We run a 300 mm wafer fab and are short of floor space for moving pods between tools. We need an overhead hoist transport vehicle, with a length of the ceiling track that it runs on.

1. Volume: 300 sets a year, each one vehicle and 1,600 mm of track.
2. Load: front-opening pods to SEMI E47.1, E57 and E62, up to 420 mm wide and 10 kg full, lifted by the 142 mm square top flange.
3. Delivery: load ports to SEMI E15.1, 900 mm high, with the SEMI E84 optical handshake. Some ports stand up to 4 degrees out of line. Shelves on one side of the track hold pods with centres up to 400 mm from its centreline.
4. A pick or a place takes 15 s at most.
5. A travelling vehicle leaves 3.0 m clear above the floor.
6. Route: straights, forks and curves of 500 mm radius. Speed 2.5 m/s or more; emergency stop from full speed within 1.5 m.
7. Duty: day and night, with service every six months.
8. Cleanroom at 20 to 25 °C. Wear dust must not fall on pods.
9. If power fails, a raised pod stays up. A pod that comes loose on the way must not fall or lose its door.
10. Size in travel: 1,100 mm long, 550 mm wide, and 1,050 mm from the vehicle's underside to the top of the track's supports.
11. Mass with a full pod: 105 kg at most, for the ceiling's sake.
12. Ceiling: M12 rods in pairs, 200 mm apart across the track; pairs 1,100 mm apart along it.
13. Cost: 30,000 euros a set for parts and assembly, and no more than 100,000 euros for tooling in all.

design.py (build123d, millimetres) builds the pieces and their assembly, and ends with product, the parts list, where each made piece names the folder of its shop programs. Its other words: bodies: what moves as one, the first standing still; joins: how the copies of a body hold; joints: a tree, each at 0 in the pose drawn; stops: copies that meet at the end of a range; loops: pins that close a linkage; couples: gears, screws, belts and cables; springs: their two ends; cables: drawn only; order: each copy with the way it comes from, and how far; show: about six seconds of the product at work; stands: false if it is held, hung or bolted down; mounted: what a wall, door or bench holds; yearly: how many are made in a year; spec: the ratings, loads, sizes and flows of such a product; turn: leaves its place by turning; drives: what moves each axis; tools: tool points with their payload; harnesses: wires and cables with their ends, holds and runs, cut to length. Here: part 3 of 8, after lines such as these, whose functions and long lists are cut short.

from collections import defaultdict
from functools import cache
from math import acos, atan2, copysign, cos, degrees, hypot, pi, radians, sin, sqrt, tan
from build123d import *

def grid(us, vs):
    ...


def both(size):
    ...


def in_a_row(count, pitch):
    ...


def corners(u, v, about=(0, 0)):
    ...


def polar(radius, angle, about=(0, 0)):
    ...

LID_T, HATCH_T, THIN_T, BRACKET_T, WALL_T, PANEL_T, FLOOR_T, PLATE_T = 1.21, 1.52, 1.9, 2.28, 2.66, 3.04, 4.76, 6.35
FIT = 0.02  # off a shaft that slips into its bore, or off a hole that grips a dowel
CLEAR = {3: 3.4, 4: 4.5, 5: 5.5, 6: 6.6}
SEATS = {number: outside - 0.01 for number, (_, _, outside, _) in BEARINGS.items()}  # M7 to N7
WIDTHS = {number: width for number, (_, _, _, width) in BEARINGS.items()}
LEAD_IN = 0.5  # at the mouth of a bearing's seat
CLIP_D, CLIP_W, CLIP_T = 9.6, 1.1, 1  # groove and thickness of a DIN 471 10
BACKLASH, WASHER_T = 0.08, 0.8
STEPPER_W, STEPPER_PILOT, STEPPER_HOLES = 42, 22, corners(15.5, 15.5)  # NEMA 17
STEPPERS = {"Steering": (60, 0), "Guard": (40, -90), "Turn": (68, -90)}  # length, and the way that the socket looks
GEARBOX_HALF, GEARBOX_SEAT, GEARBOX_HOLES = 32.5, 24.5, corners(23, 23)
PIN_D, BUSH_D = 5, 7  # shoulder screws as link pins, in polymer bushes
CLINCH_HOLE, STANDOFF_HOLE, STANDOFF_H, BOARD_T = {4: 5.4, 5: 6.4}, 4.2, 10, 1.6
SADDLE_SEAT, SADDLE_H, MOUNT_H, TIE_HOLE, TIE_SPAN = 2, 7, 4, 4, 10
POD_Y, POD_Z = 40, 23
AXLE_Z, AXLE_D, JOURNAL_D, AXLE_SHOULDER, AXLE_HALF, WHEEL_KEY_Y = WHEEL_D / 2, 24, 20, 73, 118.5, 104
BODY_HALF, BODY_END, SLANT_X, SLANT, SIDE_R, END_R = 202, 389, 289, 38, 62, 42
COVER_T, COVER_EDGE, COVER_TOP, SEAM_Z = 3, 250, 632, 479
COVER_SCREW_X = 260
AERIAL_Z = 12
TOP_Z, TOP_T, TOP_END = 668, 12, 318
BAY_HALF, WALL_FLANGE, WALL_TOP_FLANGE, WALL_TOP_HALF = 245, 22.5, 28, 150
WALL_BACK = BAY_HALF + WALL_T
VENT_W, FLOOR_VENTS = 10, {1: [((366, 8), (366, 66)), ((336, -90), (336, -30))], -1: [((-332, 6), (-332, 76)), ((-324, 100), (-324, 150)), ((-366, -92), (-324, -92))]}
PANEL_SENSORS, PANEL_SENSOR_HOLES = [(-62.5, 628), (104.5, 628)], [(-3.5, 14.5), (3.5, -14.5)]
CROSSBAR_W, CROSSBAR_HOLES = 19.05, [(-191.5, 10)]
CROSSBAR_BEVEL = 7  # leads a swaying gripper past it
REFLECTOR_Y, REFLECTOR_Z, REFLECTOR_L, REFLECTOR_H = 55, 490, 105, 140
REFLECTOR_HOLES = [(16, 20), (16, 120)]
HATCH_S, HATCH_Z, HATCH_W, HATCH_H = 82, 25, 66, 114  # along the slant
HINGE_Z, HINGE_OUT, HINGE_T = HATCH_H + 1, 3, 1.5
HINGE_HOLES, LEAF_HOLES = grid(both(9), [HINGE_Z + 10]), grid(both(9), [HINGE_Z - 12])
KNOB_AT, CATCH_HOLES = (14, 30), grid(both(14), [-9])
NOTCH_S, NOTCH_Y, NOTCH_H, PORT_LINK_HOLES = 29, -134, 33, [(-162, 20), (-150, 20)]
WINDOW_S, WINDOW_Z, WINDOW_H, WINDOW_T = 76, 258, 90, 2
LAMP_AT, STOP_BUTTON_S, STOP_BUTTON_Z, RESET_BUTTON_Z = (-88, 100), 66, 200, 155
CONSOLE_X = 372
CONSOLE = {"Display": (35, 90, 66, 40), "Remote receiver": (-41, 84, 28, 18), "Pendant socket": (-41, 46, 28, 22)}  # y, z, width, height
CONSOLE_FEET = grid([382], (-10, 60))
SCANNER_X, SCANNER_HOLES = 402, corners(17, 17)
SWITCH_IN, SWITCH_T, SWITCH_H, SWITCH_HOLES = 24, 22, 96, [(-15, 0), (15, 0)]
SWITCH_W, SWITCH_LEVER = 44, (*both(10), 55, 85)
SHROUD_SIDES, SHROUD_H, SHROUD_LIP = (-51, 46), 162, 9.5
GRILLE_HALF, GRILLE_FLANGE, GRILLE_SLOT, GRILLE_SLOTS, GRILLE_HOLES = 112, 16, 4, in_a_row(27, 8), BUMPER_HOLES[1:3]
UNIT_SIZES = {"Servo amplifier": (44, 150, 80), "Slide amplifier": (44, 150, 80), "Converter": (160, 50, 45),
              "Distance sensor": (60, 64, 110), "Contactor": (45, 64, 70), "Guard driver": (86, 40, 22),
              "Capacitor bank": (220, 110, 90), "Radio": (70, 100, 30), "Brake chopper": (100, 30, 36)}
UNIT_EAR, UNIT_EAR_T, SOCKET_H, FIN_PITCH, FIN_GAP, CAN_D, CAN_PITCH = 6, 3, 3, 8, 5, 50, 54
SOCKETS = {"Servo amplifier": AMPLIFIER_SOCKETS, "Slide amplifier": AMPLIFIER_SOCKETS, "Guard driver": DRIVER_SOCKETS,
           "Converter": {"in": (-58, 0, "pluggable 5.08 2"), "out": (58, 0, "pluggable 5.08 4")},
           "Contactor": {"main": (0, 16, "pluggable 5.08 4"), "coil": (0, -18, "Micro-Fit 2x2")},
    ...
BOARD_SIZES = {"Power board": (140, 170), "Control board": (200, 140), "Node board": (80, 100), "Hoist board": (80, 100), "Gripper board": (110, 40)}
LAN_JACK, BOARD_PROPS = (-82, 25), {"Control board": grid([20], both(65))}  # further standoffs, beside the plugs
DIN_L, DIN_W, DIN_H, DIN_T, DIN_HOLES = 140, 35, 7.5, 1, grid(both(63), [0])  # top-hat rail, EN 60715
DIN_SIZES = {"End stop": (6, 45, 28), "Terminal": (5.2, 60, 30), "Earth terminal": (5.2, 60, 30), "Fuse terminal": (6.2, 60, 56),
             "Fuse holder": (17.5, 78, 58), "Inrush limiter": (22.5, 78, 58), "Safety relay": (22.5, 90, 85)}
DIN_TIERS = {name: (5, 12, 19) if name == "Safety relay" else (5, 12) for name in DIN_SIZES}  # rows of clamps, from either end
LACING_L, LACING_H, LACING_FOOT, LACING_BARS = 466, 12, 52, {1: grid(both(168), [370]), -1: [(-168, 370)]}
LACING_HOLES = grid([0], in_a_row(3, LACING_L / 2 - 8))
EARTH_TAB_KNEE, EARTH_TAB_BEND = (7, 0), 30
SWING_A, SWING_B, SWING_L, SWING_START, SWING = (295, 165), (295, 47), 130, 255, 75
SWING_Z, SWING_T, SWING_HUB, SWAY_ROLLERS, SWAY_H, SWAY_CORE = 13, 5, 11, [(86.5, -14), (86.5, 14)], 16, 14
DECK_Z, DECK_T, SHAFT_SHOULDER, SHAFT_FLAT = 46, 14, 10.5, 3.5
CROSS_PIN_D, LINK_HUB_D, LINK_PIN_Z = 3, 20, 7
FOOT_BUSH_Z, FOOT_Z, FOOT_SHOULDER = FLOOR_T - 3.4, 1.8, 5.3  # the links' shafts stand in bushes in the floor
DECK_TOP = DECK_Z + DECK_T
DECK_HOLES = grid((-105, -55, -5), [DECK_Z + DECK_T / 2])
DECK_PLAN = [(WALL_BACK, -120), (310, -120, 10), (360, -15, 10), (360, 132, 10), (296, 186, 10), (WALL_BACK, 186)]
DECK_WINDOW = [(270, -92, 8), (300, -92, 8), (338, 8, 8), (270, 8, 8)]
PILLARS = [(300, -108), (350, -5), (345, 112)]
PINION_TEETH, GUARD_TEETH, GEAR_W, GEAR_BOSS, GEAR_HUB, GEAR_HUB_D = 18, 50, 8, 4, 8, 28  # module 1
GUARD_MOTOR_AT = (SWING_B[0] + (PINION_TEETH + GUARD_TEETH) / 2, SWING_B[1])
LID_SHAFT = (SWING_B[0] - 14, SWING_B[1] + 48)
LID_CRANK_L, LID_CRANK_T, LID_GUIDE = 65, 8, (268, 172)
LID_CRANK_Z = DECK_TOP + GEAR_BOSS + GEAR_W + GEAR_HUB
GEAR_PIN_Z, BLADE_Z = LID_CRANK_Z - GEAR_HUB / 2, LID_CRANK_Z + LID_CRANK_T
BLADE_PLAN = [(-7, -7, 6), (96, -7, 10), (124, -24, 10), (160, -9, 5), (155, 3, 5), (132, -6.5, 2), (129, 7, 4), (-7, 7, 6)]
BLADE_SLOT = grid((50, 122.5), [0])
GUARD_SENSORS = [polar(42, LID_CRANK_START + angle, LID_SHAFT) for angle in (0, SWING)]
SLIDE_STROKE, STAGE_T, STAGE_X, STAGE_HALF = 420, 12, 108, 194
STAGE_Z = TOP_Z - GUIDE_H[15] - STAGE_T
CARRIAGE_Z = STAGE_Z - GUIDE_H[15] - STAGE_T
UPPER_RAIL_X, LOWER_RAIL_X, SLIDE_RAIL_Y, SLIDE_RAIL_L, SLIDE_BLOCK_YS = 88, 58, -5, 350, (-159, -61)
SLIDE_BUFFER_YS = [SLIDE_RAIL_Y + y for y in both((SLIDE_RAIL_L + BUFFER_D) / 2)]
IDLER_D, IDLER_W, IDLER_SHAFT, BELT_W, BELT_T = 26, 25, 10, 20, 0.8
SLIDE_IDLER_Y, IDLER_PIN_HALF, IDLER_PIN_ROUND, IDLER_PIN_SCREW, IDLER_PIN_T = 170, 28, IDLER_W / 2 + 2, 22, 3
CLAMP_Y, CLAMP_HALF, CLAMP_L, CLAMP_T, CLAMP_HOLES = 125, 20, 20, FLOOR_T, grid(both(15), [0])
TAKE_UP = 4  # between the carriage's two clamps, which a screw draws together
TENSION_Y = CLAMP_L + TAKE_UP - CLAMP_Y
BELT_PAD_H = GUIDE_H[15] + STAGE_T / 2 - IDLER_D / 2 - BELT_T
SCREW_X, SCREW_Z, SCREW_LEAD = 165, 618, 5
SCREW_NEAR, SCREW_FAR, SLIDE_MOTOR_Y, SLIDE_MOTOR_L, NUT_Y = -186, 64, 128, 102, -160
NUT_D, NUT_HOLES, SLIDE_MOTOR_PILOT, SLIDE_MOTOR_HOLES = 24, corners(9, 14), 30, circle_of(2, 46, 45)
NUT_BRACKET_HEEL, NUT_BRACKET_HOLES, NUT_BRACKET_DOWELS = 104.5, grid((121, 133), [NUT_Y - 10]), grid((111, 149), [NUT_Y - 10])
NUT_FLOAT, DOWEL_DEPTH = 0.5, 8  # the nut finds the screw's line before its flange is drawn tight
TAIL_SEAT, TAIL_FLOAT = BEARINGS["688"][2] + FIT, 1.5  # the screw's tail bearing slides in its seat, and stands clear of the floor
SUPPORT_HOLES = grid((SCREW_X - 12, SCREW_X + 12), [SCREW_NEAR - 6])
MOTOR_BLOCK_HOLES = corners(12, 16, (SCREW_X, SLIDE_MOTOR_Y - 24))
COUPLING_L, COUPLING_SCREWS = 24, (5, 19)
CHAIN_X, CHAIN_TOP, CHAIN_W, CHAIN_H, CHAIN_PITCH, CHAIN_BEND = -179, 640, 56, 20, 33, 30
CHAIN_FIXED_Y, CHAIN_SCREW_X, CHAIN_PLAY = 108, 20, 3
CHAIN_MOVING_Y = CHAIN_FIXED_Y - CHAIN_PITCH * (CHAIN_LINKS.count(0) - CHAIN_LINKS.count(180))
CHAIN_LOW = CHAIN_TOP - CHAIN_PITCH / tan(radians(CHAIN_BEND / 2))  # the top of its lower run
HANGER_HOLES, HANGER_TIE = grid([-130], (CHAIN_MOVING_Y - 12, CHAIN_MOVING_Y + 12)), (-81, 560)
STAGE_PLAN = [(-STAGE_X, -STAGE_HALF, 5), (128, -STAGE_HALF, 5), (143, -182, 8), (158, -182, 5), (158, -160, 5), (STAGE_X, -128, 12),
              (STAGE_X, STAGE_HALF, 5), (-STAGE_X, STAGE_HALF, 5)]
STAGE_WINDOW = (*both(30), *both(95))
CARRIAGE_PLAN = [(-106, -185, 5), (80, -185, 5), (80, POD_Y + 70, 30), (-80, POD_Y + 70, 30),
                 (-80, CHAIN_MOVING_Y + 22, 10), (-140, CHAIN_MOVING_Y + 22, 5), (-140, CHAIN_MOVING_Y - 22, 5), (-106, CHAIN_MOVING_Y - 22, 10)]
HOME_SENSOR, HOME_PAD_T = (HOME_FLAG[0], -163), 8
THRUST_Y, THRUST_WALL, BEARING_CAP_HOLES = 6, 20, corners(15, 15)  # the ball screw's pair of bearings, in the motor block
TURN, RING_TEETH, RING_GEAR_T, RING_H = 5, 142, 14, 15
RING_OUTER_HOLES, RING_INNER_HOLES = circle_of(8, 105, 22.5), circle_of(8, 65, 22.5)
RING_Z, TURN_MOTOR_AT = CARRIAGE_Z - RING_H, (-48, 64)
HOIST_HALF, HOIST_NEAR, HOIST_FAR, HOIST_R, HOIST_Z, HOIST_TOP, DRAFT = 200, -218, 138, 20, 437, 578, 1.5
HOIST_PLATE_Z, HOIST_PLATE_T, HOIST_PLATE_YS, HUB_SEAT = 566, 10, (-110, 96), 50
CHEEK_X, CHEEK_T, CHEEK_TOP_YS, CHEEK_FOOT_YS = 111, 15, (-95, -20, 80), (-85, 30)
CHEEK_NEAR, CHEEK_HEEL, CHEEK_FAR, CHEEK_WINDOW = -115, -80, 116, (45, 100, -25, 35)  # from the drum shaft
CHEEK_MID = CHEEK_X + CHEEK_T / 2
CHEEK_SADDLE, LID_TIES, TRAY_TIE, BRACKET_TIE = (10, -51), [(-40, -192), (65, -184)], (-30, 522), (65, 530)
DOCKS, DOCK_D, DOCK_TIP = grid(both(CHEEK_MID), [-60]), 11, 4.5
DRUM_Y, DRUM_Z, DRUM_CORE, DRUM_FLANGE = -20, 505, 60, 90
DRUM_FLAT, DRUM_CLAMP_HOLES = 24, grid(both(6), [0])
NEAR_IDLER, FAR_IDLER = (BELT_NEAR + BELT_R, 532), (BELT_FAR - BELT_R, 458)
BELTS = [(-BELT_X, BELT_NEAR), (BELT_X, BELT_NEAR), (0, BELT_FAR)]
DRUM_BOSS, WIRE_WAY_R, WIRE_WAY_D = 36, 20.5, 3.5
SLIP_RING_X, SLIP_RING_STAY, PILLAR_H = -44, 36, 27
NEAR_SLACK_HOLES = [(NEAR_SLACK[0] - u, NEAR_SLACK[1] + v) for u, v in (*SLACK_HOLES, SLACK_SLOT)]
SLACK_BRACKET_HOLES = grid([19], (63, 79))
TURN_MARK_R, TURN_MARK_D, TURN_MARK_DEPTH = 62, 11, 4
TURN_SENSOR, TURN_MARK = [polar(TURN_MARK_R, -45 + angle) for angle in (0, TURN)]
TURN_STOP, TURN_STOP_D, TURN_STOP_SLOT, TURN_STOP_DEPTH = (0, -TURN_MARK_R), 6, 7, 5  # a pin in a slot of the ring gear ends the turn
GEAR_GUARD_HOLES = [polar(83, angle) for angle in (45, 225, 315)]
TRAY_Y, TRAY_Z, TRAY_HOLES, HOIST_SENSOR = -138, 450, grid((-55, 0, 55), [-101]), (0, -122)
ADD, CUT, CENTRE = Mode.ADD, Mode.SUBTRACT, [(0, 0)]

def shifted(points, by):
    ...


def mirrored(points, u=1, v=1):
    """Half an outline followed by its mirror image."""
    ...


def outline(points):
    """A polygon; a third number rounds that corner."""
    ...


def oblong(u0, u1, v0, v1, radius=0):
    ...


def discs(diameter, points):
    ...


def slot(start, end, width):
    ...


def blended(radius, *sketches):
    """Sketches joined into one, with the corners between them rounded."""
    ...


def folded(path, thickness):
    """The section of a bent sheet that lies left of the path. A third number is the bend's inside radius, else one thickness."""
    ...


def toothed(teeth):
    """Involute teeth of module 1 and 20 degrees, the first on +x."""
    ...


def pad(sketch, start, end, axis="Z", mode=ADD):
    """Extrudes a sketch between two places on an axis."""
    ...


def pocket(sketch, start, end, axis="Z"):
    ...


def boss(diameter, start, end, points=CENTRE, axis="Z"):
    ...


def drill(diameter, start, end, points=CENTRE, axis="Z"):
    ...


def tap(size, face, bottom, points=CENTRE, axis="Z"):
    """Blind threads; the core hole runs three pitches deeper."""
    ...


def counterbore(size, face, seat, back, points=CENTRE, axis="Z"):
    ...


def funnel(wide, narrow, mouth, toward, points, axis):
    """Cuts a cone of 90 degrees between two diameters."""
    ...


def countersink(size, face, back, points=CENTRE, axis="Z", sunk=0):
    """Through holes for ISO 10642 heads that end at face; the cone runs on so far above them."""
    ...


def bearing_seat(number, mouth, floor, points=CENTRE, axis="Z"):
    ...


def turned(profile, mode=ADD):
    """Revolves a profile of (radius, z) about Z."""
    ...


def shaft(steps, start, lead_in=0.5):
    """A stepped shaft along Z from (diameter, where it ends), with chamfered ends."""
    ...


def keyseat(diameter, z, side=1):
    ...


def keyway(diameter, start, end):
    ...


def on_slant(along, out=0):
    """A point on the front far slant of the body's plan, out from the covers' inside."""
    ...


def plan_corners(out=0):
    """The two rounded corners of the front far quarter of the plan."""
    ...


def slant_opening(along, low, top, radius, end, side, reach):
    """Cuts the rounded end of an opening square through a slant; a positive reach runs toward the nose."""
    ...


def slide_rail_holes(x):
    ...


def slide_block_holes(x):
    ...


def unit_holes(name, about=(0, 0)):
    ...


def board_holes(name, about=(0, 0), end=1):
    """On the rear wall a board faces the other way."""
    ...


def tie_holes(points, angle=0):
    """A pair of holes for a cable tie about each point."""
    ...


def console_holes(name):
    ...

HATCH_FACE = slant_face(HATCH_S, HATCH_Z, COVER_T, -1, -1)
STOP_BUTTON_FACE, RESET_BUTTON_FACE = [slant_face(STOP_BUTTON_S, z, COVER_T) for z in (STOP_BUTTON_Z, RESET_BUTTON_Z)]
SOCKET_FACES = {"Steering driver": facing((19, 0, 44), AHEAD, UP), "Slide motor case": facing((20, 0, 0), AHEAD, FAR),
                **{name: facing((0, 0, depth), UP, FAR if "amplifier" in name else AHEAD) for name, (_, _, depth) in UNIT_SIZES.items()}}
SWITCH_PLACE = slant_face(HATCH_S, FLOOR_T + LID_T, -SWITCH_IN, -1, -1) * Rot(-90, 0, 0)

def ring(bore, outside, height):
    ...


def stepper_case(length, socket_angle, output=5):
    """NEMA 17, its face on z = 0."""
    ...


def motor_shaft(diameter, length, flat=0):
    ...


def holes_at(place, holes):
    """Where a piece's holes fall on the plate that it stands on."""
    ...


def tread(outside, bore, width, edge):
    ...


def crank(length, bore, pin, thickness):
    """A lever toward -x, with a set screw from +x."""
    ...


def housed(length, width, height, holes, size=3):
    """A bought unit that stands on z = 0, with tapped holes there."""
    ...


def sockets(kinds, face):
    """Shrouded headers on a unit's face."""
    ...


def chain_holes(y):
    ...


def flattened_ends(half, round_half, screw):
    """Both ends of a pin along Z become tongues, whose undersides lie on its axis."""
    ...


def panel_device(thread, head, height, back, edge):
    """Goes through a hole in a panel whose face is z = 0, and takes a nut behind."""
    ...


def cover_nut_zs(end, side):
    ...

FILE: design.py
def floor_blank(end):
    half = BODY_HALF - WALL_T - 0.5
    x, y, _ = plan_corners(-0.5)[0]
    quarter = [(WALL_BACK + 0.5, half, 4), (x + (y - half) / tan(radians(SLANT)), half, SIDE_R - 10), plan_corners(-0.5)[1]]
    pad(outline([(end * p[0], *p[1:]) for p in mirrored(quarter, v=-1)]), 0, FLOOR_T)
    countersink(4, 0, FLOOR_T, [(end * x, y) for x, y in PILLARS])
    drill(BUSH_D, FOOT_BUSH_Z, FLOOR_T, [(end * x, y) for x, y in (SWING_A, SWING_B)])
    for vent in FLOOR_VENTS[end]:  # air rises from here past the drives to the gap over the cover
        pocket(slot(*vent, VENT_W), 0, FLOOR_T)


def make_front_floor():
    with BuildPart() as floor:
        floor_blank(1)
        pad(oblong(BODY_END - 20, SCANNER_X + 25, *both(25), 8), 0, FLOOR_T)
        countersink(3, 0, FLOOR_T, shifted(SCANNER_HOLES, (SCANNER_X, 0)))
    return floor.part


def make_rear_floor():
    with BuildPart() as floor:
        floor_blank(-1)
        pocket(oblong(-on_slant(NOTCH_S)[0], -BAY_HALF + 5, -BODY_HALF - 5, NOTCH_Y, 3), 0, FLOOR_T)
        countersink(3, 0, FLOOR_T, holes_at(SWITCH_PLACE, SWITCH_HOLES))
        drill(4, 0, FLOOR_T, [(-x, y) for x, y in CONSOLE_FEET])
    return floor.part


def cover_blank(end, low, top):
    path = mirrored([(COVER_EDGE, BODY_HALF), *plan_corners()], v=-1)
    pad(folded([(end * p[0], end * p[1], *p[2:]) for p in path], COVER_T), low, top)
    for side in (-1, 1):
        drill(CLEAR[4], 0, side * 2 * BODY_HALF, [(end * COVER_SCREW_X, z) for z in cover_nut_zs(end, side) if low < z < top], "Y")
    if low < BLADE_Z:
        pocket(oblong(end * BAY_HALF, end * on_slant(23)[0], BLADE_Z - 3, BLADE_Z + 7), 0, 2 * BODY_HALF, "Y")  # for the lid guard
        slant_opening(27, BLADE_Z - 3, BLADE_Z + 7, 3, end, 1, -12)


def make_front_cover():
    with BuildPart() as cover:
        cover_blank(1, 0, COVER_TOP)
        for side in (-1, 1):  # a mullion parts the distance sensor's sender from its receiver
            pocket(oblong(side * 3, side * on_slant(WINDOW_S + 22)[1], WINDOW_Z, WINDOW_Z + WINDOW_H, 2), SLANT_X, 2 * BODY_END, "X")
            slant_opening(WINDOW_S, WINDOW_Z, WINDOW_Z + WINDOW_H, 16, 1, side, 30)
        pocket(oblong(*both(27), -5, 78, 4), SLANT_X, 2 * BODY_END, "X")
        drill(12.2, SLANT_X, 2 * BODY_END, [LAMP_AT], "X")
        with Locations(STOP_BUTTON_FACE, RESET_BUTTON_FACE):
            Hole(8.1, 5)
    return cover.part


def make_rear_lower_cover():
    with BuildPart() as cover:
        cover_blank(-1, 0, SEAM_Z - 0.5)
        pocket(oblong(-on_slant(NOTCH_S - 5)[0], -BAY_HALF, -5, NOTCH_H), 0, -2 * BODY_HALF, "Y")
        slant_opening(NOTCH_S, -5, NOTCH_H, 3, -1, -1, -12)
        pocket(slot((-COVER_SCREW_X, AERIAL_Z), (-BAY_HALF, AERIAL_Z), 9), 0, 2 * BODY_HALF, "Y")  # it slides off past the aerial
        for y, z, width, height in CONSOLE.values():
            pocket(oblong(y - width / 2, y + width / 2, z - height / 2, z + height / 2, 2), -SLANT_X, -2 * BODY_END, "X")
        half = HATCH_W / 2 + 2  # one side of the hatch's opening lies in the corner, and flares with it
        loft([HATCH_FACE * Pos(0, 0, z) * oblong(-half - flare, half, -2, HATCH_H + 2, 8) for z, flare in ((-8, -1), (2, 1.5))], ruled=True, mode=CUT)
        extrude(HATCH_FACE * discs(CLEAR[3], HINGE_HOLES + CATCH_HOLES), 8, both=True, mode=CUT)
    return cover.part


def make_rear_upper_cover():
    with BuildPart() as cover:
        cover_blank(-1, SEAM_Z + 0.5, COVER_TOP)
        drill(CLEAR[4], -SLANT_X, -2 * BODY_END, shifted(REFLECTOR_HOLES, (REFLECTOR_Y, REFLECTOR_Z)), "X")
    return cover.part


def make_sensor_window():
    with BuildPart() as pane:
        pad(folded(mirrored([on_slant(64, -WINDOW_T), plan_corners(-WINDOW_T)[1]], v=-1), WINDOW_T), -10, WINDOW_H + 10)
    return pane.part


def make_top_grille():
    """Hangs under the bumper plate, on two of its screws. It keeps fingers out of the gap over the cover, and lets the warm air go."""
    foot, heel = COVER_TOP + 1 - TOP_Z, BODY_END - GRILLE_FLANGE
    with BuildPart() as grille:
        pad(folded([(BODY_END, foot), (BODY_END, -PLATE_T), (heel, -PLATE_T)], HATCH_T), *both(GRILLE_HALF), "Y")
        for x, y in GRILLE_HOLES:
            pad(Pos(0, y) * outline(mirrored([(heel, 25), (x - 8, 8, 6)], v=-1)), -PLATE_T - HATCH_T, -PLATE_T)
        drill(CLEAR[5], -PLATE_T - HATCH_T, -PLATE_T, GRILLE_HOLES)
        for y in GRILLE_SLOTS:
            pocket(slot((y, foot + 5), (y, -PLATE_T - 9), GRILLE_SLOT), BODY_END - HATCH_T, BODY_END, "X")
    return grille.part


def make_reflector():
    """The track's light barriers find the vehicle by this plate. The next vehicle's distance sensor reads the white cover below it."""
    with BuildPart() as plate:
        pad(folded([(-REFLECTOR_L, 0), (0, 0), (0, 26)], BRACKET_T), 0, REFLECTOR_H)
        drill(CLEAR[4], -BRACKET_T, 0, REFLECTOR_HOLES, "X")
    return plate.part


def make_crossbar():
    near = -BODY_HALF - COVER_T
    with BuildPart() as bar:
        pad(oblong(near, near + CROSSBAR_W, 0, CROSSBAR_W), *both(BAY_HALF), "X")
        chamfer(edges().filter_by(Axis.X).group_by(Axis.Y)[-1], CROSSBAR_BEVEL)
        for end in (-1, 1):
            tap(5, end * BAY_HALF, end * (BAY_HALF - 15), CROSSBAR_HOLES, "X")
    return bar.part


def make_hatch():
    with BuildPart() as hatch:
        pad(oblong(*both(HATCH_W / 2), 0, HATCH_H, 6), -HATCH_T, 0)
        drill(CLEAR[3], -HATCH_T, 0, LEAF_HOLES)
        drill(CLEAR[4], -HATCH_T, 0, [KNOB_AT])
    return hatch.part


def make_hinge_fixed_leaf():
    with BuildPart() as leaf:
        pad(oblong(*both(16), HINGE_Z, HINGE_Z + 15), 0, HINGE_T)
        boss(5.6, *both(16), [(HINGE_Z, HINGE_OUT)], "X")
        pocket(oblong(*both(8.1), HINGE_Z - 4, HINGE_Z + 4.5), 0, 6)
        boss(3, *both(16), [(HINGE_Z, HINGE_OUT)], "X")
        drill(CLEAR[3], 0, HINGE_T, HINGE_HOLES)
    return leaf.part


def make_hinge_moving_leaf():
    with BuildPart() as leaf:
        pad(outline(mirrored([(8, HINGE_Z), (8, HINGE_Z - 4.5), (16, HINGE_Z - 4.5), (16, HINGE_Z - 17)], u=-1)), 0, HINGE_T)
        boss(5.6, *both(8), [(HINGE_Z, HINGE_OUT)], "X")
        drill(3, *both(8), [(HINGE_Z, HINGE_OUT)], "X")
        drill(CLEAR[3], 0, HINGE_T, LEAF_HOLES)
    return leaf.part


def make_hatch_knob():
    with BuildPart() as knob:
        turned([(0, 0), (4.5, 0), (4.5, 4), (8, 5), (8, 11, 2), (0, 11)])
        drill(4, 0, 8)
    return knob.part


def make_hatch_catch():
    with BuildPart() as catch:
        pad(oblong(*both(19), -14, 8), -COVER_T - 8, -COVER_T)
        pad(oblong(*both(12), 1, 8), -COVER_T, -HATCH_T)
        drill(3, -COVER_T - 8, -COVER_T, CATCH_HOLES)
    return catch.part


def make_console_bracket():
    """Its face is x = 0, its foot points to the cover."""
    with BuildPart() as bracket:
        pad(folded([(-16, 0), (THIN_T, 0), (THIN_T, 112)], THIN_T), -62, 74, "Y")
        for name, (y, z, _, _) in CONSOLE.items():
            drill(CLEAR[3], 0, THIN_T, shifted(console_holes(name), (y, z - FLOOR_T)), "X")
        drill(CLEAR[4], 0, THIN_T, [(CONSOLE_X - x, y) for x, y in CONSOLE_FEET])
    return bracket.part


def console_unit(name):
    return housed(CONSOLE[name][2] + 4, CONSOLE[name][3] + 4, BODY_END - CONSOLE_X - 0.5, console_holes(name))


def make_display():
    return console_unit("Display")


def make_remote_receiver():
    return console_unit("Remote receiver")


def make_pendant_socket():
    return console_unit("Pendant socket")


def make_main_switch():
    left, right, low, top = SWITCH_LEVER
    with BuildPart() as switch:
        add(housed(SWITCH_W, SWITCH_T, SWITCH_H, SWITCH_HOLES))
        pad(outline([(-11, low), (-19, low), (-15, (low + top) / 2), (-15, top), (-11, top)]), left, right, "X")
    return switch.part


def make_switch_shroud():
    """Shuts the housing off behind the hatch, and lets only the main switch's lever through. The switch stands on its foot, at z = 0."""
    (left, right), face = SHROUD_SIDES, -SWITCH_T / 2 - 2 * LID_T
    with BuildPart() as shroud:
        pad(folded([(face, 10), (face, -LID_T), (SWITCH_T / 2, -LID_T)], LID_T), *both(SWITCH_W / 2), "X")
        pad(folded([(left, face), (right, face), (right, face - SHROUD_LIP)], LID_T), 3, SHROUD_H - 4)
        pad(folded([(face - SHROUD_LIP, SHROUD_H), (face, SHROUD_H), (face, SHROUD_H - 10)], LID_T), -HATCH_W / 2 + 5, right - 4, "X")
        pocket(offset(oblong(*SWITCH_LEVER), 0.5, mode=Mode.PRIVATE), face, face + LID_T, "Y")
        drill(CLEAR[3], -LID_T, 0, SWITCH_HOLES)
    return shroud.part


def make_port_link():
    """Its lug lies on the wall, at x = 0."""
    with BuildPart() as link:
        pad(oblong(-54, -10, -184, -142, 4), 6, 30)
        pad(oblong(-10, 0, -168, -144), 12, 28)
        boss(10, 3, 6, grid((-42, -22), [-163]))
        drill(3, -8, 0, PORT_LINK_HOLES, "X")
    return link.part


def make_obstacle_scanner():
    with BuildPart() as scanner:
        pad(oblong(*both(25), *both(25), 8), 0, 36)
        turned([(0, 36), (23, 36), (20, 70, 3), (0, 70)])
        drill(3, 0, 10, SCANNER_HOLES)
    return scanner.part


def make_status_lamp():
    return panel_device(12, 24, 26, 16, 5)


def make_stop_button():
    with BuildPart() as button:
        turned([(0, -28), (8, -28), (8, 0), (11, 0), (11, 5), (7, 5), (7, 10), (15, 11), (15, 20, 5), (0, 20)])
    return button.part


def make_reset_button():
    return panel_device(16, 20, 5, 22, 2)


def make_aerial():
    with BuildPart() as aerial:
        shaft([(4, 0), (8, 11), (5, 61)], -6)
    return aerial.part


def cased_unit(name):
    """A case with mounting ears above and below, its back on z = 0 and its sockets in front."""
    width, height, depth = UNIT_SIZES[name]
    pad(oblong(*both(width / 2), *both(height / 2 + 2 * UNIT_EAR), 3), 0, UNIT_EAR_T)
    pad(oblong(*both(width / 2), *both(height / 2)), UNIT_EAR_T, depth)
    drill(CLEAR[4], 0, UNIT_EAR_T, unit_holes(name))
    sockets(SOCKETS.get(name, {}), SOCKET_FACES[name])
    return width, height, depth


def make_finned_unit(name):
    """Air rises between the fins at its back."""
    with BuildPart() as unit:
        width, height, depth = cased_unit(name)
        for x in range(6 - width // 2, width // 2 - 4, FIN_PITCH):
            pocket(oblong(x - FIN_GAP / 2, x + FIN_GAP / 2, UNIT_EAR_T, depth // 3), *both(height / 2), "Y")
    return unit.part


def make_contactor():
    with BuildPart() as contactor:
        cased_unit("Contactor")
    return contactor.part


def make_distance_sensor():
    with BuildPart() as sensor:
        width, _, depth = cased_unit("Distance sensor")
        drill(22, depth - 2, depth, grid(both(14), [0]))  # lenses
        boss(12, width / 2, width / 2 + 10, [(0, 24)], "X")  # M12 socket
    return sensor.part


def make_radio():
    with BuildPart() as radio:
        _, _, depth = cased_unit("Radio")
        boss(6.35, depth, depth + 8, [(-20, 32)])  # SMA socket
    return radio.part


def make_capacitor_bank():
    """Eight cans between a tray and a terminal plate."""
    with BuildPart() as bank:
        width, height, depth = cased_unit("Capacitor bank")
        pocket(oblong(*both(width), *both(height)), 12, depth - 6)
        boss(CAN_D, 12, depth - 6, grid(in_a_row(4, CAN_PITCH), in_a_row(2, CAN_PITCH)))
    return bank.part


def make_din_rail():
    with BuildPart() as rail:
        pad(outline(mirrored([(13.5, 0), (13.5, DIN_H - DIN_T), (DIN_W / 2, DIN_H - DIN_T), (DIN_W / 2, DIN_H), (12.5, DIN_H), (12.5, DIN_T)], u=-1)), *both(DIN_L / 2), "X")
        drill(CLEAR[4], 0, DIN_T, DIN_HOLES)
    return rail.part


def din_clamps(name, side):
    """The mouths of a rail unit's upper or lower clamps."""
    width, height, depth = DIN_SIZES[name]
    return [(x, side * (height / 2 - y), max(depth - 26, 26)) for y in DIN_TIERS[name] for x in ((-7.5, -2.5, 2.5, 7.5) if width > 20 else [0])]


def make_din_unit(name):
    """Its foot snaps over the rail, whose top is z = 0; the wires enter its shoulders from the front."""
    width, height, depth = DIN_SIZES[name]
    lip, shoulder, neck = DIN_W / 2, max(depth - 26, 26), height / 2 - DIN_TIERS[name][-1] - 5
    with BuildPart() as unit:
        pad(outline(mirrored([(lip, 0), (lip, -DIN_T), (lip - 0.6, -DIN_T), (lip, -4), (lip + 1.5, -4), (lip + 1.5, 0), (height / 2, 0), (height / 2, shoulder, 2),
                              (neck, shoulder), (neck - 2, depth)], u=-1)), *both(width / 2), "X")
        if name != "End stop":
            drill(3.4, shoulder - 9, shoulder, [mouth[:2] for side in (-1, 1) for mouth in din_clamps(name, side)])
    return unit.part


def make_earth_tab():
    with BuildPart() as tab:
        pad(folded([(0, 0), EARTH_TAB_KNEE, polar(11, EARTH_TAB_BEND, EARTH_TAB_KNEE)], WASHER_T), *both(3.15), "X")
        boss(9, 0, WASHER_T)
        drill(4.3, 0, WASHER_T)
    return tab.part


def make_lacing_bar():
    """Stands off the wall, so that ties can pass behind it."""
    half, riser = LACING_L / 2, LACING_L / 2 - 19
    with BuildPart() as bar:
        pad(folded(mirrored([(-half, 0), (-riser, 0), (-riser, LACING_H), (-LACING_FOOT / 2, LACING_H), (-LACING_FOOT / 2, 0)], u=-1), THIN_T), *both(7), "X")
        drill(CLEAR[4], 0, THIN_T, LACING_HOLES)
    return bar.part


def bare_board(name):
    width, height = BOARD_SIZES[name]
    with BuildPart() as board:
        pad(oblong(*both(width / 2), *both(height / 2)), 0, BOARD_T)
        drill(3.2, 0, BOARD_T, board_holes(name))
    return board.part


def make_power_board():
    return bare_board("Power board")


def make_control_board():
    with BuildPart() as board:
        add(bare_board("Control board"))
        drill(3.45, 0, BOARD_T, shifted(grid(both(5.7), [-1.8]), LAN_JACK))  # for the RJ45 jack's pegs
    return board.part


def make_node_board():
    return bare_board("Node board")


def make_hoist_board():
    return bare_board("Hoist board")


def make_gripper_board():
    return bare_board("Gripper board")


# ---------------------------------------------------------------- Drop guards

def make_guard_deck():
    """Alike on both faces, so that it serves the rear end turned over."""
    shafts = [SWING_A, SWING_B, LID_SHAFT]
    with BuildPart() as deck:
        pad(outline(DECK_PLAN), 0, DECK_T)
        pocket(outline(DECK_WINDOW), 0, DECK_T)
        drill(14, 0, DECK_T, shafts)
        bearing_seat("688", 0, WIDTHS["688"], shafts)
        bearing_seat("688", DECK_T, DECK_T - WIDTHS["688"], shafts)
        drill(STEPPER_PILOT + 0.1, 0, DECK_T, [GUARD_MOTOR_AT])
        drill(CLEAR[3], 0, DECK_T, shifted(STEPPER_HOLES, GUARD_MOTOR_AT))
        drill(CLEAR[4], 0, DECK_T, PILLARS + [LID_GUIDE])
        drill(8, 0, DECK_T, GUARD_SENSORS)  # M8 x 1
        tap(5, WALL_BACK, WALL_BACK + 15, shifted(DECK_HOLES, (0, -DECK_Z)), "X")
    return deck.part


def pillar(height):
    with BuildPart() as part:
        shaft([(12, height)], 0)
        tap(4, 0, 9)
        tap(4, height, height - 9)
    return part.part


def make_floor_pillar():
    return pillar(DECK_Z - FLOOR_T)


def make_guide_pillar():
    return pillar(BLADE_Z - DECK_TOP)


def set_screw_flat(start, end):
    pocket(oblong(SHAFT_FLAT, 6, *both(4)), start, end)


def cross_hole(z, diameter=CROSS_PIN_D - FIT):
    drill(diameter, *both(GEAR_HUB_D / 2), [(0, z)], "X")


def link_shaft(top):
    """z = 0 is its link's underside."""
    shaft([(PIN_D, FOOT_SHOULDER - SWING_Z), (8, SWING_HUB), (SHAFT_SHOULDER, DECK_Z - SWING_Z), (8, top)], FOOT_Z - SWING_Z)
    cross_hole(LINK_PIN_Z)


def make_swing_shaft():
    """From the floor up through the deck to its gear."""
    with BuildPart() as part:
        link_shaft(LID_CRANK_Z - SWING_Z)
        cross_hole(GEAR_PIN_Z - SWING_Z)
    return part.part


def make_idle_shaft():
    top = DECK_TOP - SWING_Z
    with BuildPart() as part:
        link_shaft(top)
        tap(4, top, top - 9)
    return part.part


def make_lid_shaft():
    """From the underside of the deck."""
    top = BLADE_Z - DECK_Z - 0.5
    with BuildPart() as part:
        shaft([(SHAFT_SHOULDER, 0), (8, top)], -2)
        cross_hole(GEAR_PIN_Z - DECK_Z)
        set_screw_flat(LID_CRANK_Z - DECK_Z, top)
    return part.part


def swing_link(rollers):
    """Points to -x; its cross pin comes from +x."""
    x, y = SWAY_ROLLERS[1]
    wing = [(-x + 36, 9, 20), (-x + 4, y + 7, 7), (-x - 8, y + 7, 5), (-x - 19, 9, 7)] if rollers else []
    with BuildPart() as link:
        pad(blended(7, outline(mirrored([(0, 9), *wing, (-SWING_L - 9, 9, 8)], v=-1)), discs(LINK_HUB_D, CENTRE)), 0, SWING_T)
        boss(LINK_HUB_D, 0, SWING_HUB)
        if rollers:
            drill(4, 0, SWING_T, [(-x, y) for x, y in SWAY_ROLLERS])
        drill(8, 0, SWING_HUB)
        drill(BUSH_D, 0, SWING_T, [(-SWING_L, 0)])
        cross_hole(LINK_PIN_Z, CROSS_PIN_D)
    return link.part


def make_swing_link():
    return swing_link(rollers=False)


def make_roller_link():
    return swing_link(rollers=True)


def make_sway_roller():
    return tread(24, SWAY_CORE, SWAY_H, 1.5)


def make_sway_core():
    return ring(PIN_D + 0.1, SWAY_CORE, SWAY_H)


def make_drop_bar():
    span = SWING_A[1] - SWING_B[1]
    with BuildPart() as bar:
        pad(slot((0, -30), (0, span + 12), 20), 0, FLOOR_T)
        drill(4, 0, FLOOR_T, [(0, 0), (0, span)])
    return bar.part


def make_guard_gear():
    top = GEAR_BOSS + GEAR_W + GEAR_HUB
    with BuildPart() as gear:
        pad(toothed(GUARD_TEETH), GEAR_BOSS, GEAR_BOSS + GEAR_W)
        boss(SHAFT_SHOULDER, 0, GEAR_BOSS)
        boss(GEAR_HUB_D, top - GEAR_HUB, top)
        drill(8, 0, top)
        cross_hole(GEAR_PIN_Z - DECK_TOP, CROSS_PIN_D)
    return gear.part


def motor_pinion(bore):
    with BuildPart() as pinion:
        pad(toothed(PINION_TEETH), 0, GEAR_W)
        boss(15, -GEAR_HUB, 0)
        drill(bore, -GEAR_HUB, GEAR_W)
        drill(4, 0, 8, [(0, -GEAR_HUB / 2)], "X")
    return pinion.part


def make_pinion():
    return motor_pinion(5)


def make_lid_crank():
    return crank(LID_CRANK_L, 8, 4, LID_CRANK_T)


def make_lid_guard():
    """Pinned to its crank at the origin; the slot slides on the guide pillar, and the hooked tip comes before the pod's door."""
    with BuildPart() as blade:
        pad(outline(BLADE_PLAN), 0, FLOOR_T)
        drill(BUSH_D, 0, FLOOR_T)
        pocket(slot(*BLADE_SLOT, BUSH_D + 0.25), 0, FLOOR_T)
    return blade.part


def make_guard_motor_case():
    return stepper_case(*STEPPERS["Guard"])


def make_guard_motor_shaft():
    return motor_shaft(5, 24, 15)


# ---------------------------------------------------------------- Slide

def make_middle_stage():
    with BuildPart() as stage:
        pad(outline(STAGE_PLAN), 0, STAGE_T)
        for y in both(SLIDE_IDLER_Y):
            pocket(oblong(*both(IDLER_PIN_ROUND), y - copysign(22, y), 2 * y, 5), 0, STAGE_T)
            pocket(slot((-IDLER_PIN_HALF, y), (IDLER_PIN_HALF, y), IDLER_SHAFT + 0.1), STAGE_T / 2, STAGE_T)
        pocket(oblong(*STAGE_WINDOW, 10), 0, STAGE_T)
        drill(4, 0, STAGE_T, corners(IDLER_PIN_SCREW, SLIDE_IDLER_Y) + grid(both(LOWER_RAIL_X), SLIDE_BUFFER_YS))
        drill(3, 0, STAGE_T, slide_rail_holes(LOWER_RAIL_X))
        drill(CLEAR[3], 0, STAGE_T, slide_block_holes(UPPER_RAIL_X))
        drill(5, 0, STAGE_T, NUT_BRACKET_HOLES)
        drill(6 - FIT, 0, STAGE_T, NUT_BRACKET_DOWELS)
    return stage.part


def make_slide_carriage():
    with BuildPart() as carriage:
        pad(outline(CARRIAGE_PLAN), 0, STAGE_T)
        countersink(3, STAGE_T, 0, shifted(PANEL_SENSOR_HOLES, HOME_SENSOR))
        drill(90, 0, STAGE_T, [(0, POD_Y)])
        drill(5, 0, STAGE_T, shifted(RING_OUTER_HOLES, (0, POD_Y)))
        drill(4, 0, STAGE_T, HANGER_HOLES)
        drill(CLEAR[3], 0, STAGE_T, slide_block_holes(LOWER_RAIL_X))
        countersink(4, 0, STAGE_T, shifted(CLAMP_HOLES, (0, -CLAMP_Y)))
        for x, _ in CLAMP_HOLES:
            pocket(slot((x, TENSION_Y - TAKE_UP), (x, TENSION_Y + TAKE_UP), 5), 0, STAGE_T)
    return carriage.part


def make_sensor_pad():
    with BuildPart() as part:
        pad(oblong(*both(9), *both(20), 2), 0, HOME_PAD_T)
        drill(CLEAR[3], 0, HOME_PAD_T, PANEL_SENSOR_HOLES)
    return part.part

def make_idler():
    half, flange, seat, web = IDLER_W / 2, IDLER_D / 2 + 2, SEATS["6800"] / 2, IDLER_W / 2 - WIDTHS["6800"]
    with BuildPart() as idler:
        turned(mirrored([(8.5, web), (seat, web), (seat, half - LEAD_IN), (seat + LEAD_IN, half), (flange, half), (flange, half - 1.5), (IDLER_D / 2, half - 2)], v=-1))
    return idler.part


def circlip_places(centres):
    return [centre + z for centre in centres for z in both((IDLER_W + CLIP_W) / 2)]


def circlip_grooves(centres):
    for z in circlip_places(centres):
        revolve(Plane.XZ * oblong(CLIP_D / 2, IDLER_SHAFT, z - CLIP_W / 2, z + CLIP_W / 2), Axis.Z, mode=CUT)


def make_idler_pin():
    """Along Z; its flattened ends lie in pockets of the middle stage."""
    with BuildPart() as pin:
        boss(IDLER_SHAFT, *both(IDLER_PIN_HALF))
        circlip_grooves([0])
        flattened_ends(IDLER_PIN_HALF, IDLER_PIN_ROUND, IDLER_PIN_SCREW)
    return pin.part


def make_slide_belt():
    """Open between the carriage's two clamps."""
    ends = grid(both(SLIDE_IDLER_Y), [0])
    with BuildPart() as belt:
        pad(slot(*ends, IDLER_D + 2 * BELT_T), *both(BELT_W / 2), "X")
        pocket(slot(*ends, IDLER_D), *both(BELT_W / 2), "X")
        pocket(oblong(CLAMP_L / 2 - CLAMP_Y, TENSION_Y - CLAMP_L / 2, -IDLER_D, 0), *both(BELT_W / 2), "X")
    return belt.part


def belt_pad(bore):
    """The tension screw lies in its bore, under the belt."""
    with BuildPart() as part:
        pad(oblong(*both(CLAMP_HALF), *both(CLAMP_L / 2), 2), 0, BELT_PAD_H)
        drill(CLEAR[4], 0, BELT_PAD_H, CLAMP_HOLES)
        drill(bore, *both(CLAMP_L / 2), [(0, BELT_PAD_H / 2)], "Y")
    return part.part


def make_belt_pad():
    return belt_pad(CLEAR[4])


def make_tension_pad():
    return belt_pad(4)


def make_belt_clamp():
    with BuildPart() as clamp:
        pad(oblong(*both(CLAMP_HALF), *both(CLAMP_L / 2), 2), 0, CLAMP_T)
        drill(4, 0, CLAMP_T, CLAMP_HOLES)
    return clamp.part


def make_screw_support():
    """About the ball screw, its inner face on y = 0."""
    top = TOP_Z - SCREW_Z
    with BuildPart() as support:
        pad(outline(mirrored([(20, top), (20, -14, 10)], u=-1)), -12, 0, "Y")
        drill(14, -12, 0, axis="Y")
        drill(TAIL_SEAT, 0, -WIDTHS["688"] - TAIL_FLOAT, axis="Y")
        funnel(TAIL_SEAT + 2 * LEAD_IN, TAIL_SEAT, 0, -1, CENTRE, "Y")
        tap(5, top, top - 14, shifted(SUPPORT_HOLES, (-SCREW_X, -SCREW_NEAR)))
    return support.part


def make_motor_block():
    """Holds the ball screw's fixed bearings and, in line with them, the motor."""
    top, length = TOP_Z - SCREW_Z, SLIDE_MOTOR_Y - SCREW_FAR
    with BuildPart() as block:
        pad(outline([(0, top), (0, -22), (THRUST_WALL, -22), (THRUST_WALL, 28, 8), (length - 10, 28, 8), (length - 10, -22), (length, -22), (length, top)]), *both(22), "X")
        drill(19, 0, THRUST_WALL, axis="Y")
        drill(SEATS["608"], THRUST_Y, THRUST_WALL, axis="Y")
        drill(3, 0, THRUST_WALL, BEARING_CAP_HOLES, "Y")
        drill(SLIDE_MOTOR_PILOT, length - 10, length, axis="Y")
        drill(4, length - 10, length, SLIDE_MOTOR_HOLES, "Y")
        tap(5, top, top - 14, shifted(MOTOR_BLOCK_HOLES, (-SCREW_X, -SCREW_FAR)))
    return block.part


def make_bearing_cap():
    with BuildPart() as cap:
        pad(oblong(*both(21), *both(21), 4), 0, PANEL_T)
        drill(19, 0, PANEL_T)
        drill(CLEAR[3], 0, PANEL_T, BEARING_CAP_HOLES)
    return cap.part


def make_screw_lock_nut():
    with BuildPart() as nut:
        turned([(4, 0), (6, 0), (8, 1), (8, 5), (4, 5)])
        with PolarLocations(8, 4):
            Box(3, 3, 10, mode=CUT)
    return nut.part


def make_nut_bracket():
    top, inner = STAGE_Z - SCREW_Z, NUT_BRACKET_HEEL - SCREW_X
    with BuildPart() as bracket:
        pad(outline([(inner, top), (inner, 0), (-20, 0, 6), (-20, -20, 6), (20, -20, 6), (20, top)]), -20, 0, "Y")
        drill(NUT_D + NUT_FLOAT, -20, 0, axis="Y")
        tap(4, 0, -10, NUT_HOLES, "Y")
        drill(CLEAR[5], 0, top, shifted(NUT_BRACKET_HOLES, (-SCREW_X, -NUT_Y)))
        drill(6 + FIT, top - DOWEL_DEPTH, top, shifted(NUT_BRACKET_DOWELS, (-SCREW_X, -NUT_Y)))
    return bracket.part


def make_ball_screw():
    with BuildPart() as screw:
        shaft([(8, SCREW_NEAR), (10.5, SCREW_NEAR + 2), (12, SCREW_FAR + THRUST_Y), (8, SCREW_FAR + 37)], SCREW_NEAR - 7)
        set_screw_flat(SCREW_FAR + 27, SCREW_FAR + 37)
    return screw.part


def make_ball_nut():
    with BuildPart() as nut:
        boss(NUT_D, -22, 0, axis="Y")
        pad(oblong(*both(15), *both(20), 6), 0, 8, "Y")
        drill(12.1, -22, 8, axis="Y")
        drill(CLEAR[4], 0, 8, NUT_HOLES, "Y")
    return nut.part


def make_coupling():
    with BuildPart() as coupling:
        add(ring(8, 19, COUPLING_L))
        drill(4, 0, 10, grid([0], COUPLING_SCREWS), "X")
    return coupling.part


def make_slide_motor_case():
    """Its face is y = 0."""
    with BuildPart() as case:
        pad(oblong(*both(20), *both(20), 2), 0, SLIDE_MOTOR_L, "Y")
        for x, z in SLIDE_MOTOR_HOLES:
            pocket(oblong(x * 0.74, 2 * x, z * 0.74, 2 * z, 4), 5, SLIDE_MOTOR_L, "Y")
        boss(30, -2.5, 0, axis="Y")
        drill(8.1, -2.5, 20, axis="Y")
        drill(CLEAR[4], 0, 5, SLIDE_MOTOR_HOLES, "Y")
        sockets(SOCKETS["Slide motor case"], SOCKET_FACES["Slide motor case"])
    return case.part


def make_slide_motor_shaft():
    return motor_shaft(8, 25, 12)


def chain_link(outer):
    """From one pivot, on the x axis, toward -y. The inner links' pins turn in the outer links' cheeks."""
    half, pivots = CHAIN_W / 2, [(0, 0), (-CHAIN_PITCH, 0)]
    with BuildPart() as link:
        pad(slot(*pivots, CHAIN_H), *both(half), "X")
        pocket(oblong(*both(CHAIN_SCREW_X - 4), *both(CHAIN_H / 2 - 2.5), 1), -CHAIN_PITCH, 0, "Y")
        for y, _ in pivots:
            for x0, x1 in [both(half - 2.5)] if outer else [(-half, 2.7 - half), both(half - 5), (half - 2.7, half)]:
                pocket(oblong(x0, x1, y - CHAIN_H / 2 - 0.5, y + CHAIN_H / 2 + 0.5), *both(CHAIN_H))
        if outer:
            drill(8, *both(half), pivots, "X")
        else:
            for side in (-1, 1):
                boss(7.8, side * (half - 5), side * half, pivots, "X")
    return link.part


def make_inner_chain_link():
    return chain_link(outer=False)


def make_outer_chain_link():
    return chain_link(outer=True)


def make_chain_end():
    with BuildPart() as end:
        add(chain_link(outer=True))
        drill(4, *both(CHAIN_H), grid(both(CHAIN_SCREW_X), [-CHAIN_PITCH / 2]))
        for x in both(6):  # slots for the strain-relief tie
            pocket(Pos(x, -CHAIN_PITCH / 2) * oblong(*both(2), *both(3)), *both(CHAIN_H))
    return end.part


def make_chain_post():
    with BuildPart() as post:
        pad(oblong(*both(CHAIN_W / 2), *both(9.5)), 0, TOP_Z - CHAIN_TOP)
        drill(CLEAR[4], 0, TOP_Z, grid(both(CHAIN_SCREW_X), [0]))
    return post.part


def make_chain_hanger():
    """Its top lies under the carriage, at z = 0; its foot takes the chain's moving end."""
    foot = CHAIN_LOW - CARRIAGE_Z
    web = CHAIN_X + CHAIN_W / 2 + 3
    with BuildPart() as hanger:
        pad(folded([(-120, 0), (web, 0), (web, foot + BRACKET_T), (CHAIN_X - CHAIN_W / 2, foot + BRACKET_T)], BRACKET_T), *both(20), "Y")
        drill(CLEAR[4], -BRACKET_T, 0, shifted(HANGER_HOLES, (0, -CHAIN_MOVING_Y)))
        drill(CLEAR[4], foot, foot + BRACKET_T, chain_holes(0))
        drill(TIE_HOLE, web, web + BRACKET_T, tie_holes(shifted([HANGER_TIE], (-CHAIN_MOVING_Y, -CARRIAGE_Z))), "X")
    return hanger.part


# ---------------------------------------------------------------- Turning ring and hoist

def make_turning_ring_outer():
    with BuildPart() as outer:
        add(ring(86, 120, RING_H))
        drill(CLEAR[5], 0, RING_H, RING_OUTER_HOLES)
    return outer.part


def make_turning_ring_inner():
    with BuildPart() as inner:
        add(ring(55, 85.8, RING_H))
        drill(5, 0, RING_H, RING_INNER_HOLES)
    return inner.part


def make_ring_gear():
    x, y = polar(TURN_MARK_R, TURN - 90)
    with BuildPart() as gear:
        pad(toothed(RING_TEETH), 0, RING_GEAR_T)
        drill(90, 0, RING_GEAR_T)
        counterbore(5, 0, 5.5, RING_GEAR_T, RING_OUTER_HOLES)
        drill(TURN_MARK_D, 0, TURN_MARK_DEPTH, [TURN_MARK])
        pocket(slot(*grid(both(x - (TURN_STOP_SLOT - TURN_STOP_D) / 2), [y]), TURN_STOP_SLOT), 0, TURN_STOP_DEPTH)
    return gear.part


def make_gear_guard():
    """Stands on the hoist's lid, round ring gear and pinion."""
    def wall(out):
        return blended(5 - out, discs(RING_TEETH + 7 + 2 * out, CENTRE), slot((0, 0), TURN_MOTOR_AT, PINION_TEETH + 10 + 2 * out))

    height = CARRIAGE_Z - 2 - HOIST_PLATE_Z - HOIST_PLATE_T - LID_T
    with BuildPart() as guard:
        pad(wall(2), 0, height)
        for hole in GEAR_GUARD_HOLES:
            pad(slot((0, 0), hole, 10), 0, 3)
        pocket(wall(0), 0, height)
        drill(CLEAR[3], 0, 3, GEAR_GUARD_HOLES)
    return guard.part


def make_turning_hub():
    height = RING_Z - HOIST_PLATE_Z - HOIST_PLATE_T
    with BuildPart() as hub:
        shaft([(HUB_SEAT - 0.05, 0), (76, height), (54.95, height + 4)], -4)  # spigots into the plate and the ring
        drill(42, -4, height + 4)
        drill(CLEAR[5], 0, height, RING_INNER_HOLES)
    return hub.part


def make_hoist_plate():
    half = CHEEK_X + CHEEK_T
    with BuildPart() as plate:
        pad(oblong(*both(half), *HOIST_PLATE_YS, 4), 0, HOIST_PLATE_T)
        drill(HUB_SEAT, 0, HOIST_PLATE_T)
        drill(CLEAR[5], 0, HOIST_PLATE_T, RING_INNER_HOLES + grid(both(CHEEK_MID), CHEEK_TOP_YS))
        drill(STEPPER_PILOT + 0.1, 0, HOIST_PLATE_T, [TURN_MOTOR_AT])
        counterbore(3, HOIST_PLATE_T, 6, 0, shifted(STEPPER_HOLES, TURN_MOTOR_AT))
        drill(8, 0, HOIST_PLATE_T, [TURN_SENSOR])  # M8 x 1
        drill(TURN_STOP_D - FIT, 0, HOIST_PLATE_T, [TURN_STOP])
        drill(4, 0, HOIST_PLATE_T, TRAY_HOLES + SLACK_BRACKET_HOLES)
        drill(3, 0, HOIST_PLATE_T, GEAR_GUARD_HOLES)
        countersink(4, HOIST_PLATE_T, 0, [(SLIP_RING_X, DRUM_Y - SLIP_RING_STAY)])
    return plate.part


def hoist_cheek(end):
    """About the drum shaft, its inner face on x = 0."""
    low, top = HOIST_Z + COVER_T - DRUM_Z, HOIST_PLATE_Z - DRUM_Z
    dock = [(CHEEK_T / 2, DOCKS[0][1] - DRUM_Y)]
    with BuildPart() as cheek:
        pad(outline([(CHEEK_NEAR, top), (CHEEK_NEAR, 0, 10), (CHEEK_HEEL, low), (CHEEK_FAR, low), (CHEEK_FAR, top)]), 0, CHEEK_T, "X")
        pocket(oblong(*CHEEK_WINDOW, 10), 0, CHEEK_T, "X")
        drill(37, 0, CHEEK_T, axis="X")
        bearing_seat("6004", 0, WIDTHS["6004"], axis="X")
        countersink(5, CHEEK_T, 0, shifted([NEAR_IDLER, FAR_IDLER], (-DRUM_Y, -DRUM_Z)), "X")
        tap(3, 0, 7, shifted(NEAR_SLACK_HOLES[::2], (-DRUM_Y, -DRUM_Z)), "X")
        tap(5, top, top - 12, [(CHEEK_T / 2, y - DRUM_Y) for y in CHEEK_TOP_YS])
        tap(4, low, low + 10, [(CHEEK_T / 2, y - DRUM_Y) for y in CHEEK_FOOT_YS])
        drill(DOCK_TIP, low, low + 6, dock)
        funnel(DOCK_D, DOCK_TIP, low, top, dock, "Z")
        if end > 0:
            drill(5, 0, CHEEK_T, GEARBOX_HOLES, "X")
        else:
            tap(3, CHEEK_T, CHEEK_T - 7, [CHEEK_SADDLE], "X")
            mirror(about=Plane.YZ, mode=Mode.REPLACE)
    return cheek.part


def make_motor_cheek():
    return hoist_cheek(1)


def make_plain_cheek():
    return hoist_cheek(-1)


def make_drum_shaft():
    gearbox = CHEEK_X + CHEEK_T + GEARBOX_HALF
    end = gearbox + GEARBOX_HALF - 6
    with BuildPart() as part:
        shaft([(JOURNAL_D, -CHEEK_X), (AXLE_D - FIT, CHEEK_X), (JOURNAL_D, end)], -CHEEK_X - 13, 1)
        tap(5, end, end - 14)
        keyseat(JOURNAL_D, gearbox)
        for x, y in BELTS:  # the far belt leaves its drum half a turn from the others, and so does its key
            keyseat(AXLE_D, x, -copysign(1, y))
    return part.part


def make_drum():
    """The belt's end is clamped on the flat, and it winds on itself between the flanges."""
    half, inside = IDLER_W / 2, BELT_W / 2 + 0.5
    with BuildPart() as drum:
        turned(mirrored([(0, half), (DRUM_FLANGE / 2, half), (DRUM_FLANGE / 2, inside), (DRUM_CORE / 2, inside)], v=-1))
        boss(DRUM_BOSS, half, half + 10)
        keyway(AXLE_D, -half, half + 10)
        drill(4, -DRUM_BOSS / 2, 0, [(0, half + 5)], "Y")
        pocket(oblong(-DRUM_FLANGE, -DRUM_FLAT, *both(DRUM_CORE)), *both(inside))
        tap(3, -DRUM_FLAT, 7 - DRUM_FLAT, DRUM_CLAMP_HOLES, "X")
        drill(WIRE_WAY_D, -half, half, [(-WIRE_WAY_R, 0)])  # the belt's conductors leave here for the slip ring
        drill(WIRE_WAY_D - 0.5, -DRUM_FLAT, -WIRE_WAY_R, axis="X")
    return drum.part


def make_drum_clamp():
    """Makes the drum's core round again over the belt's end."""
    face = -DRUM_FLAT - BELT_T
    with BuildPart() as clamp:
        boss(DRUM_CORE, *both(BELT_W / 2))
        pad(oblong(1 - DRUM_CORE / 2, face, *both(14)), *both(BELT_W / 2), mode=Mode.INTERSECT)
        countersink(3, face - 3, face, DRUM_CLAMP_HOLES, "X", sunk=1.5)
    return clamp.part
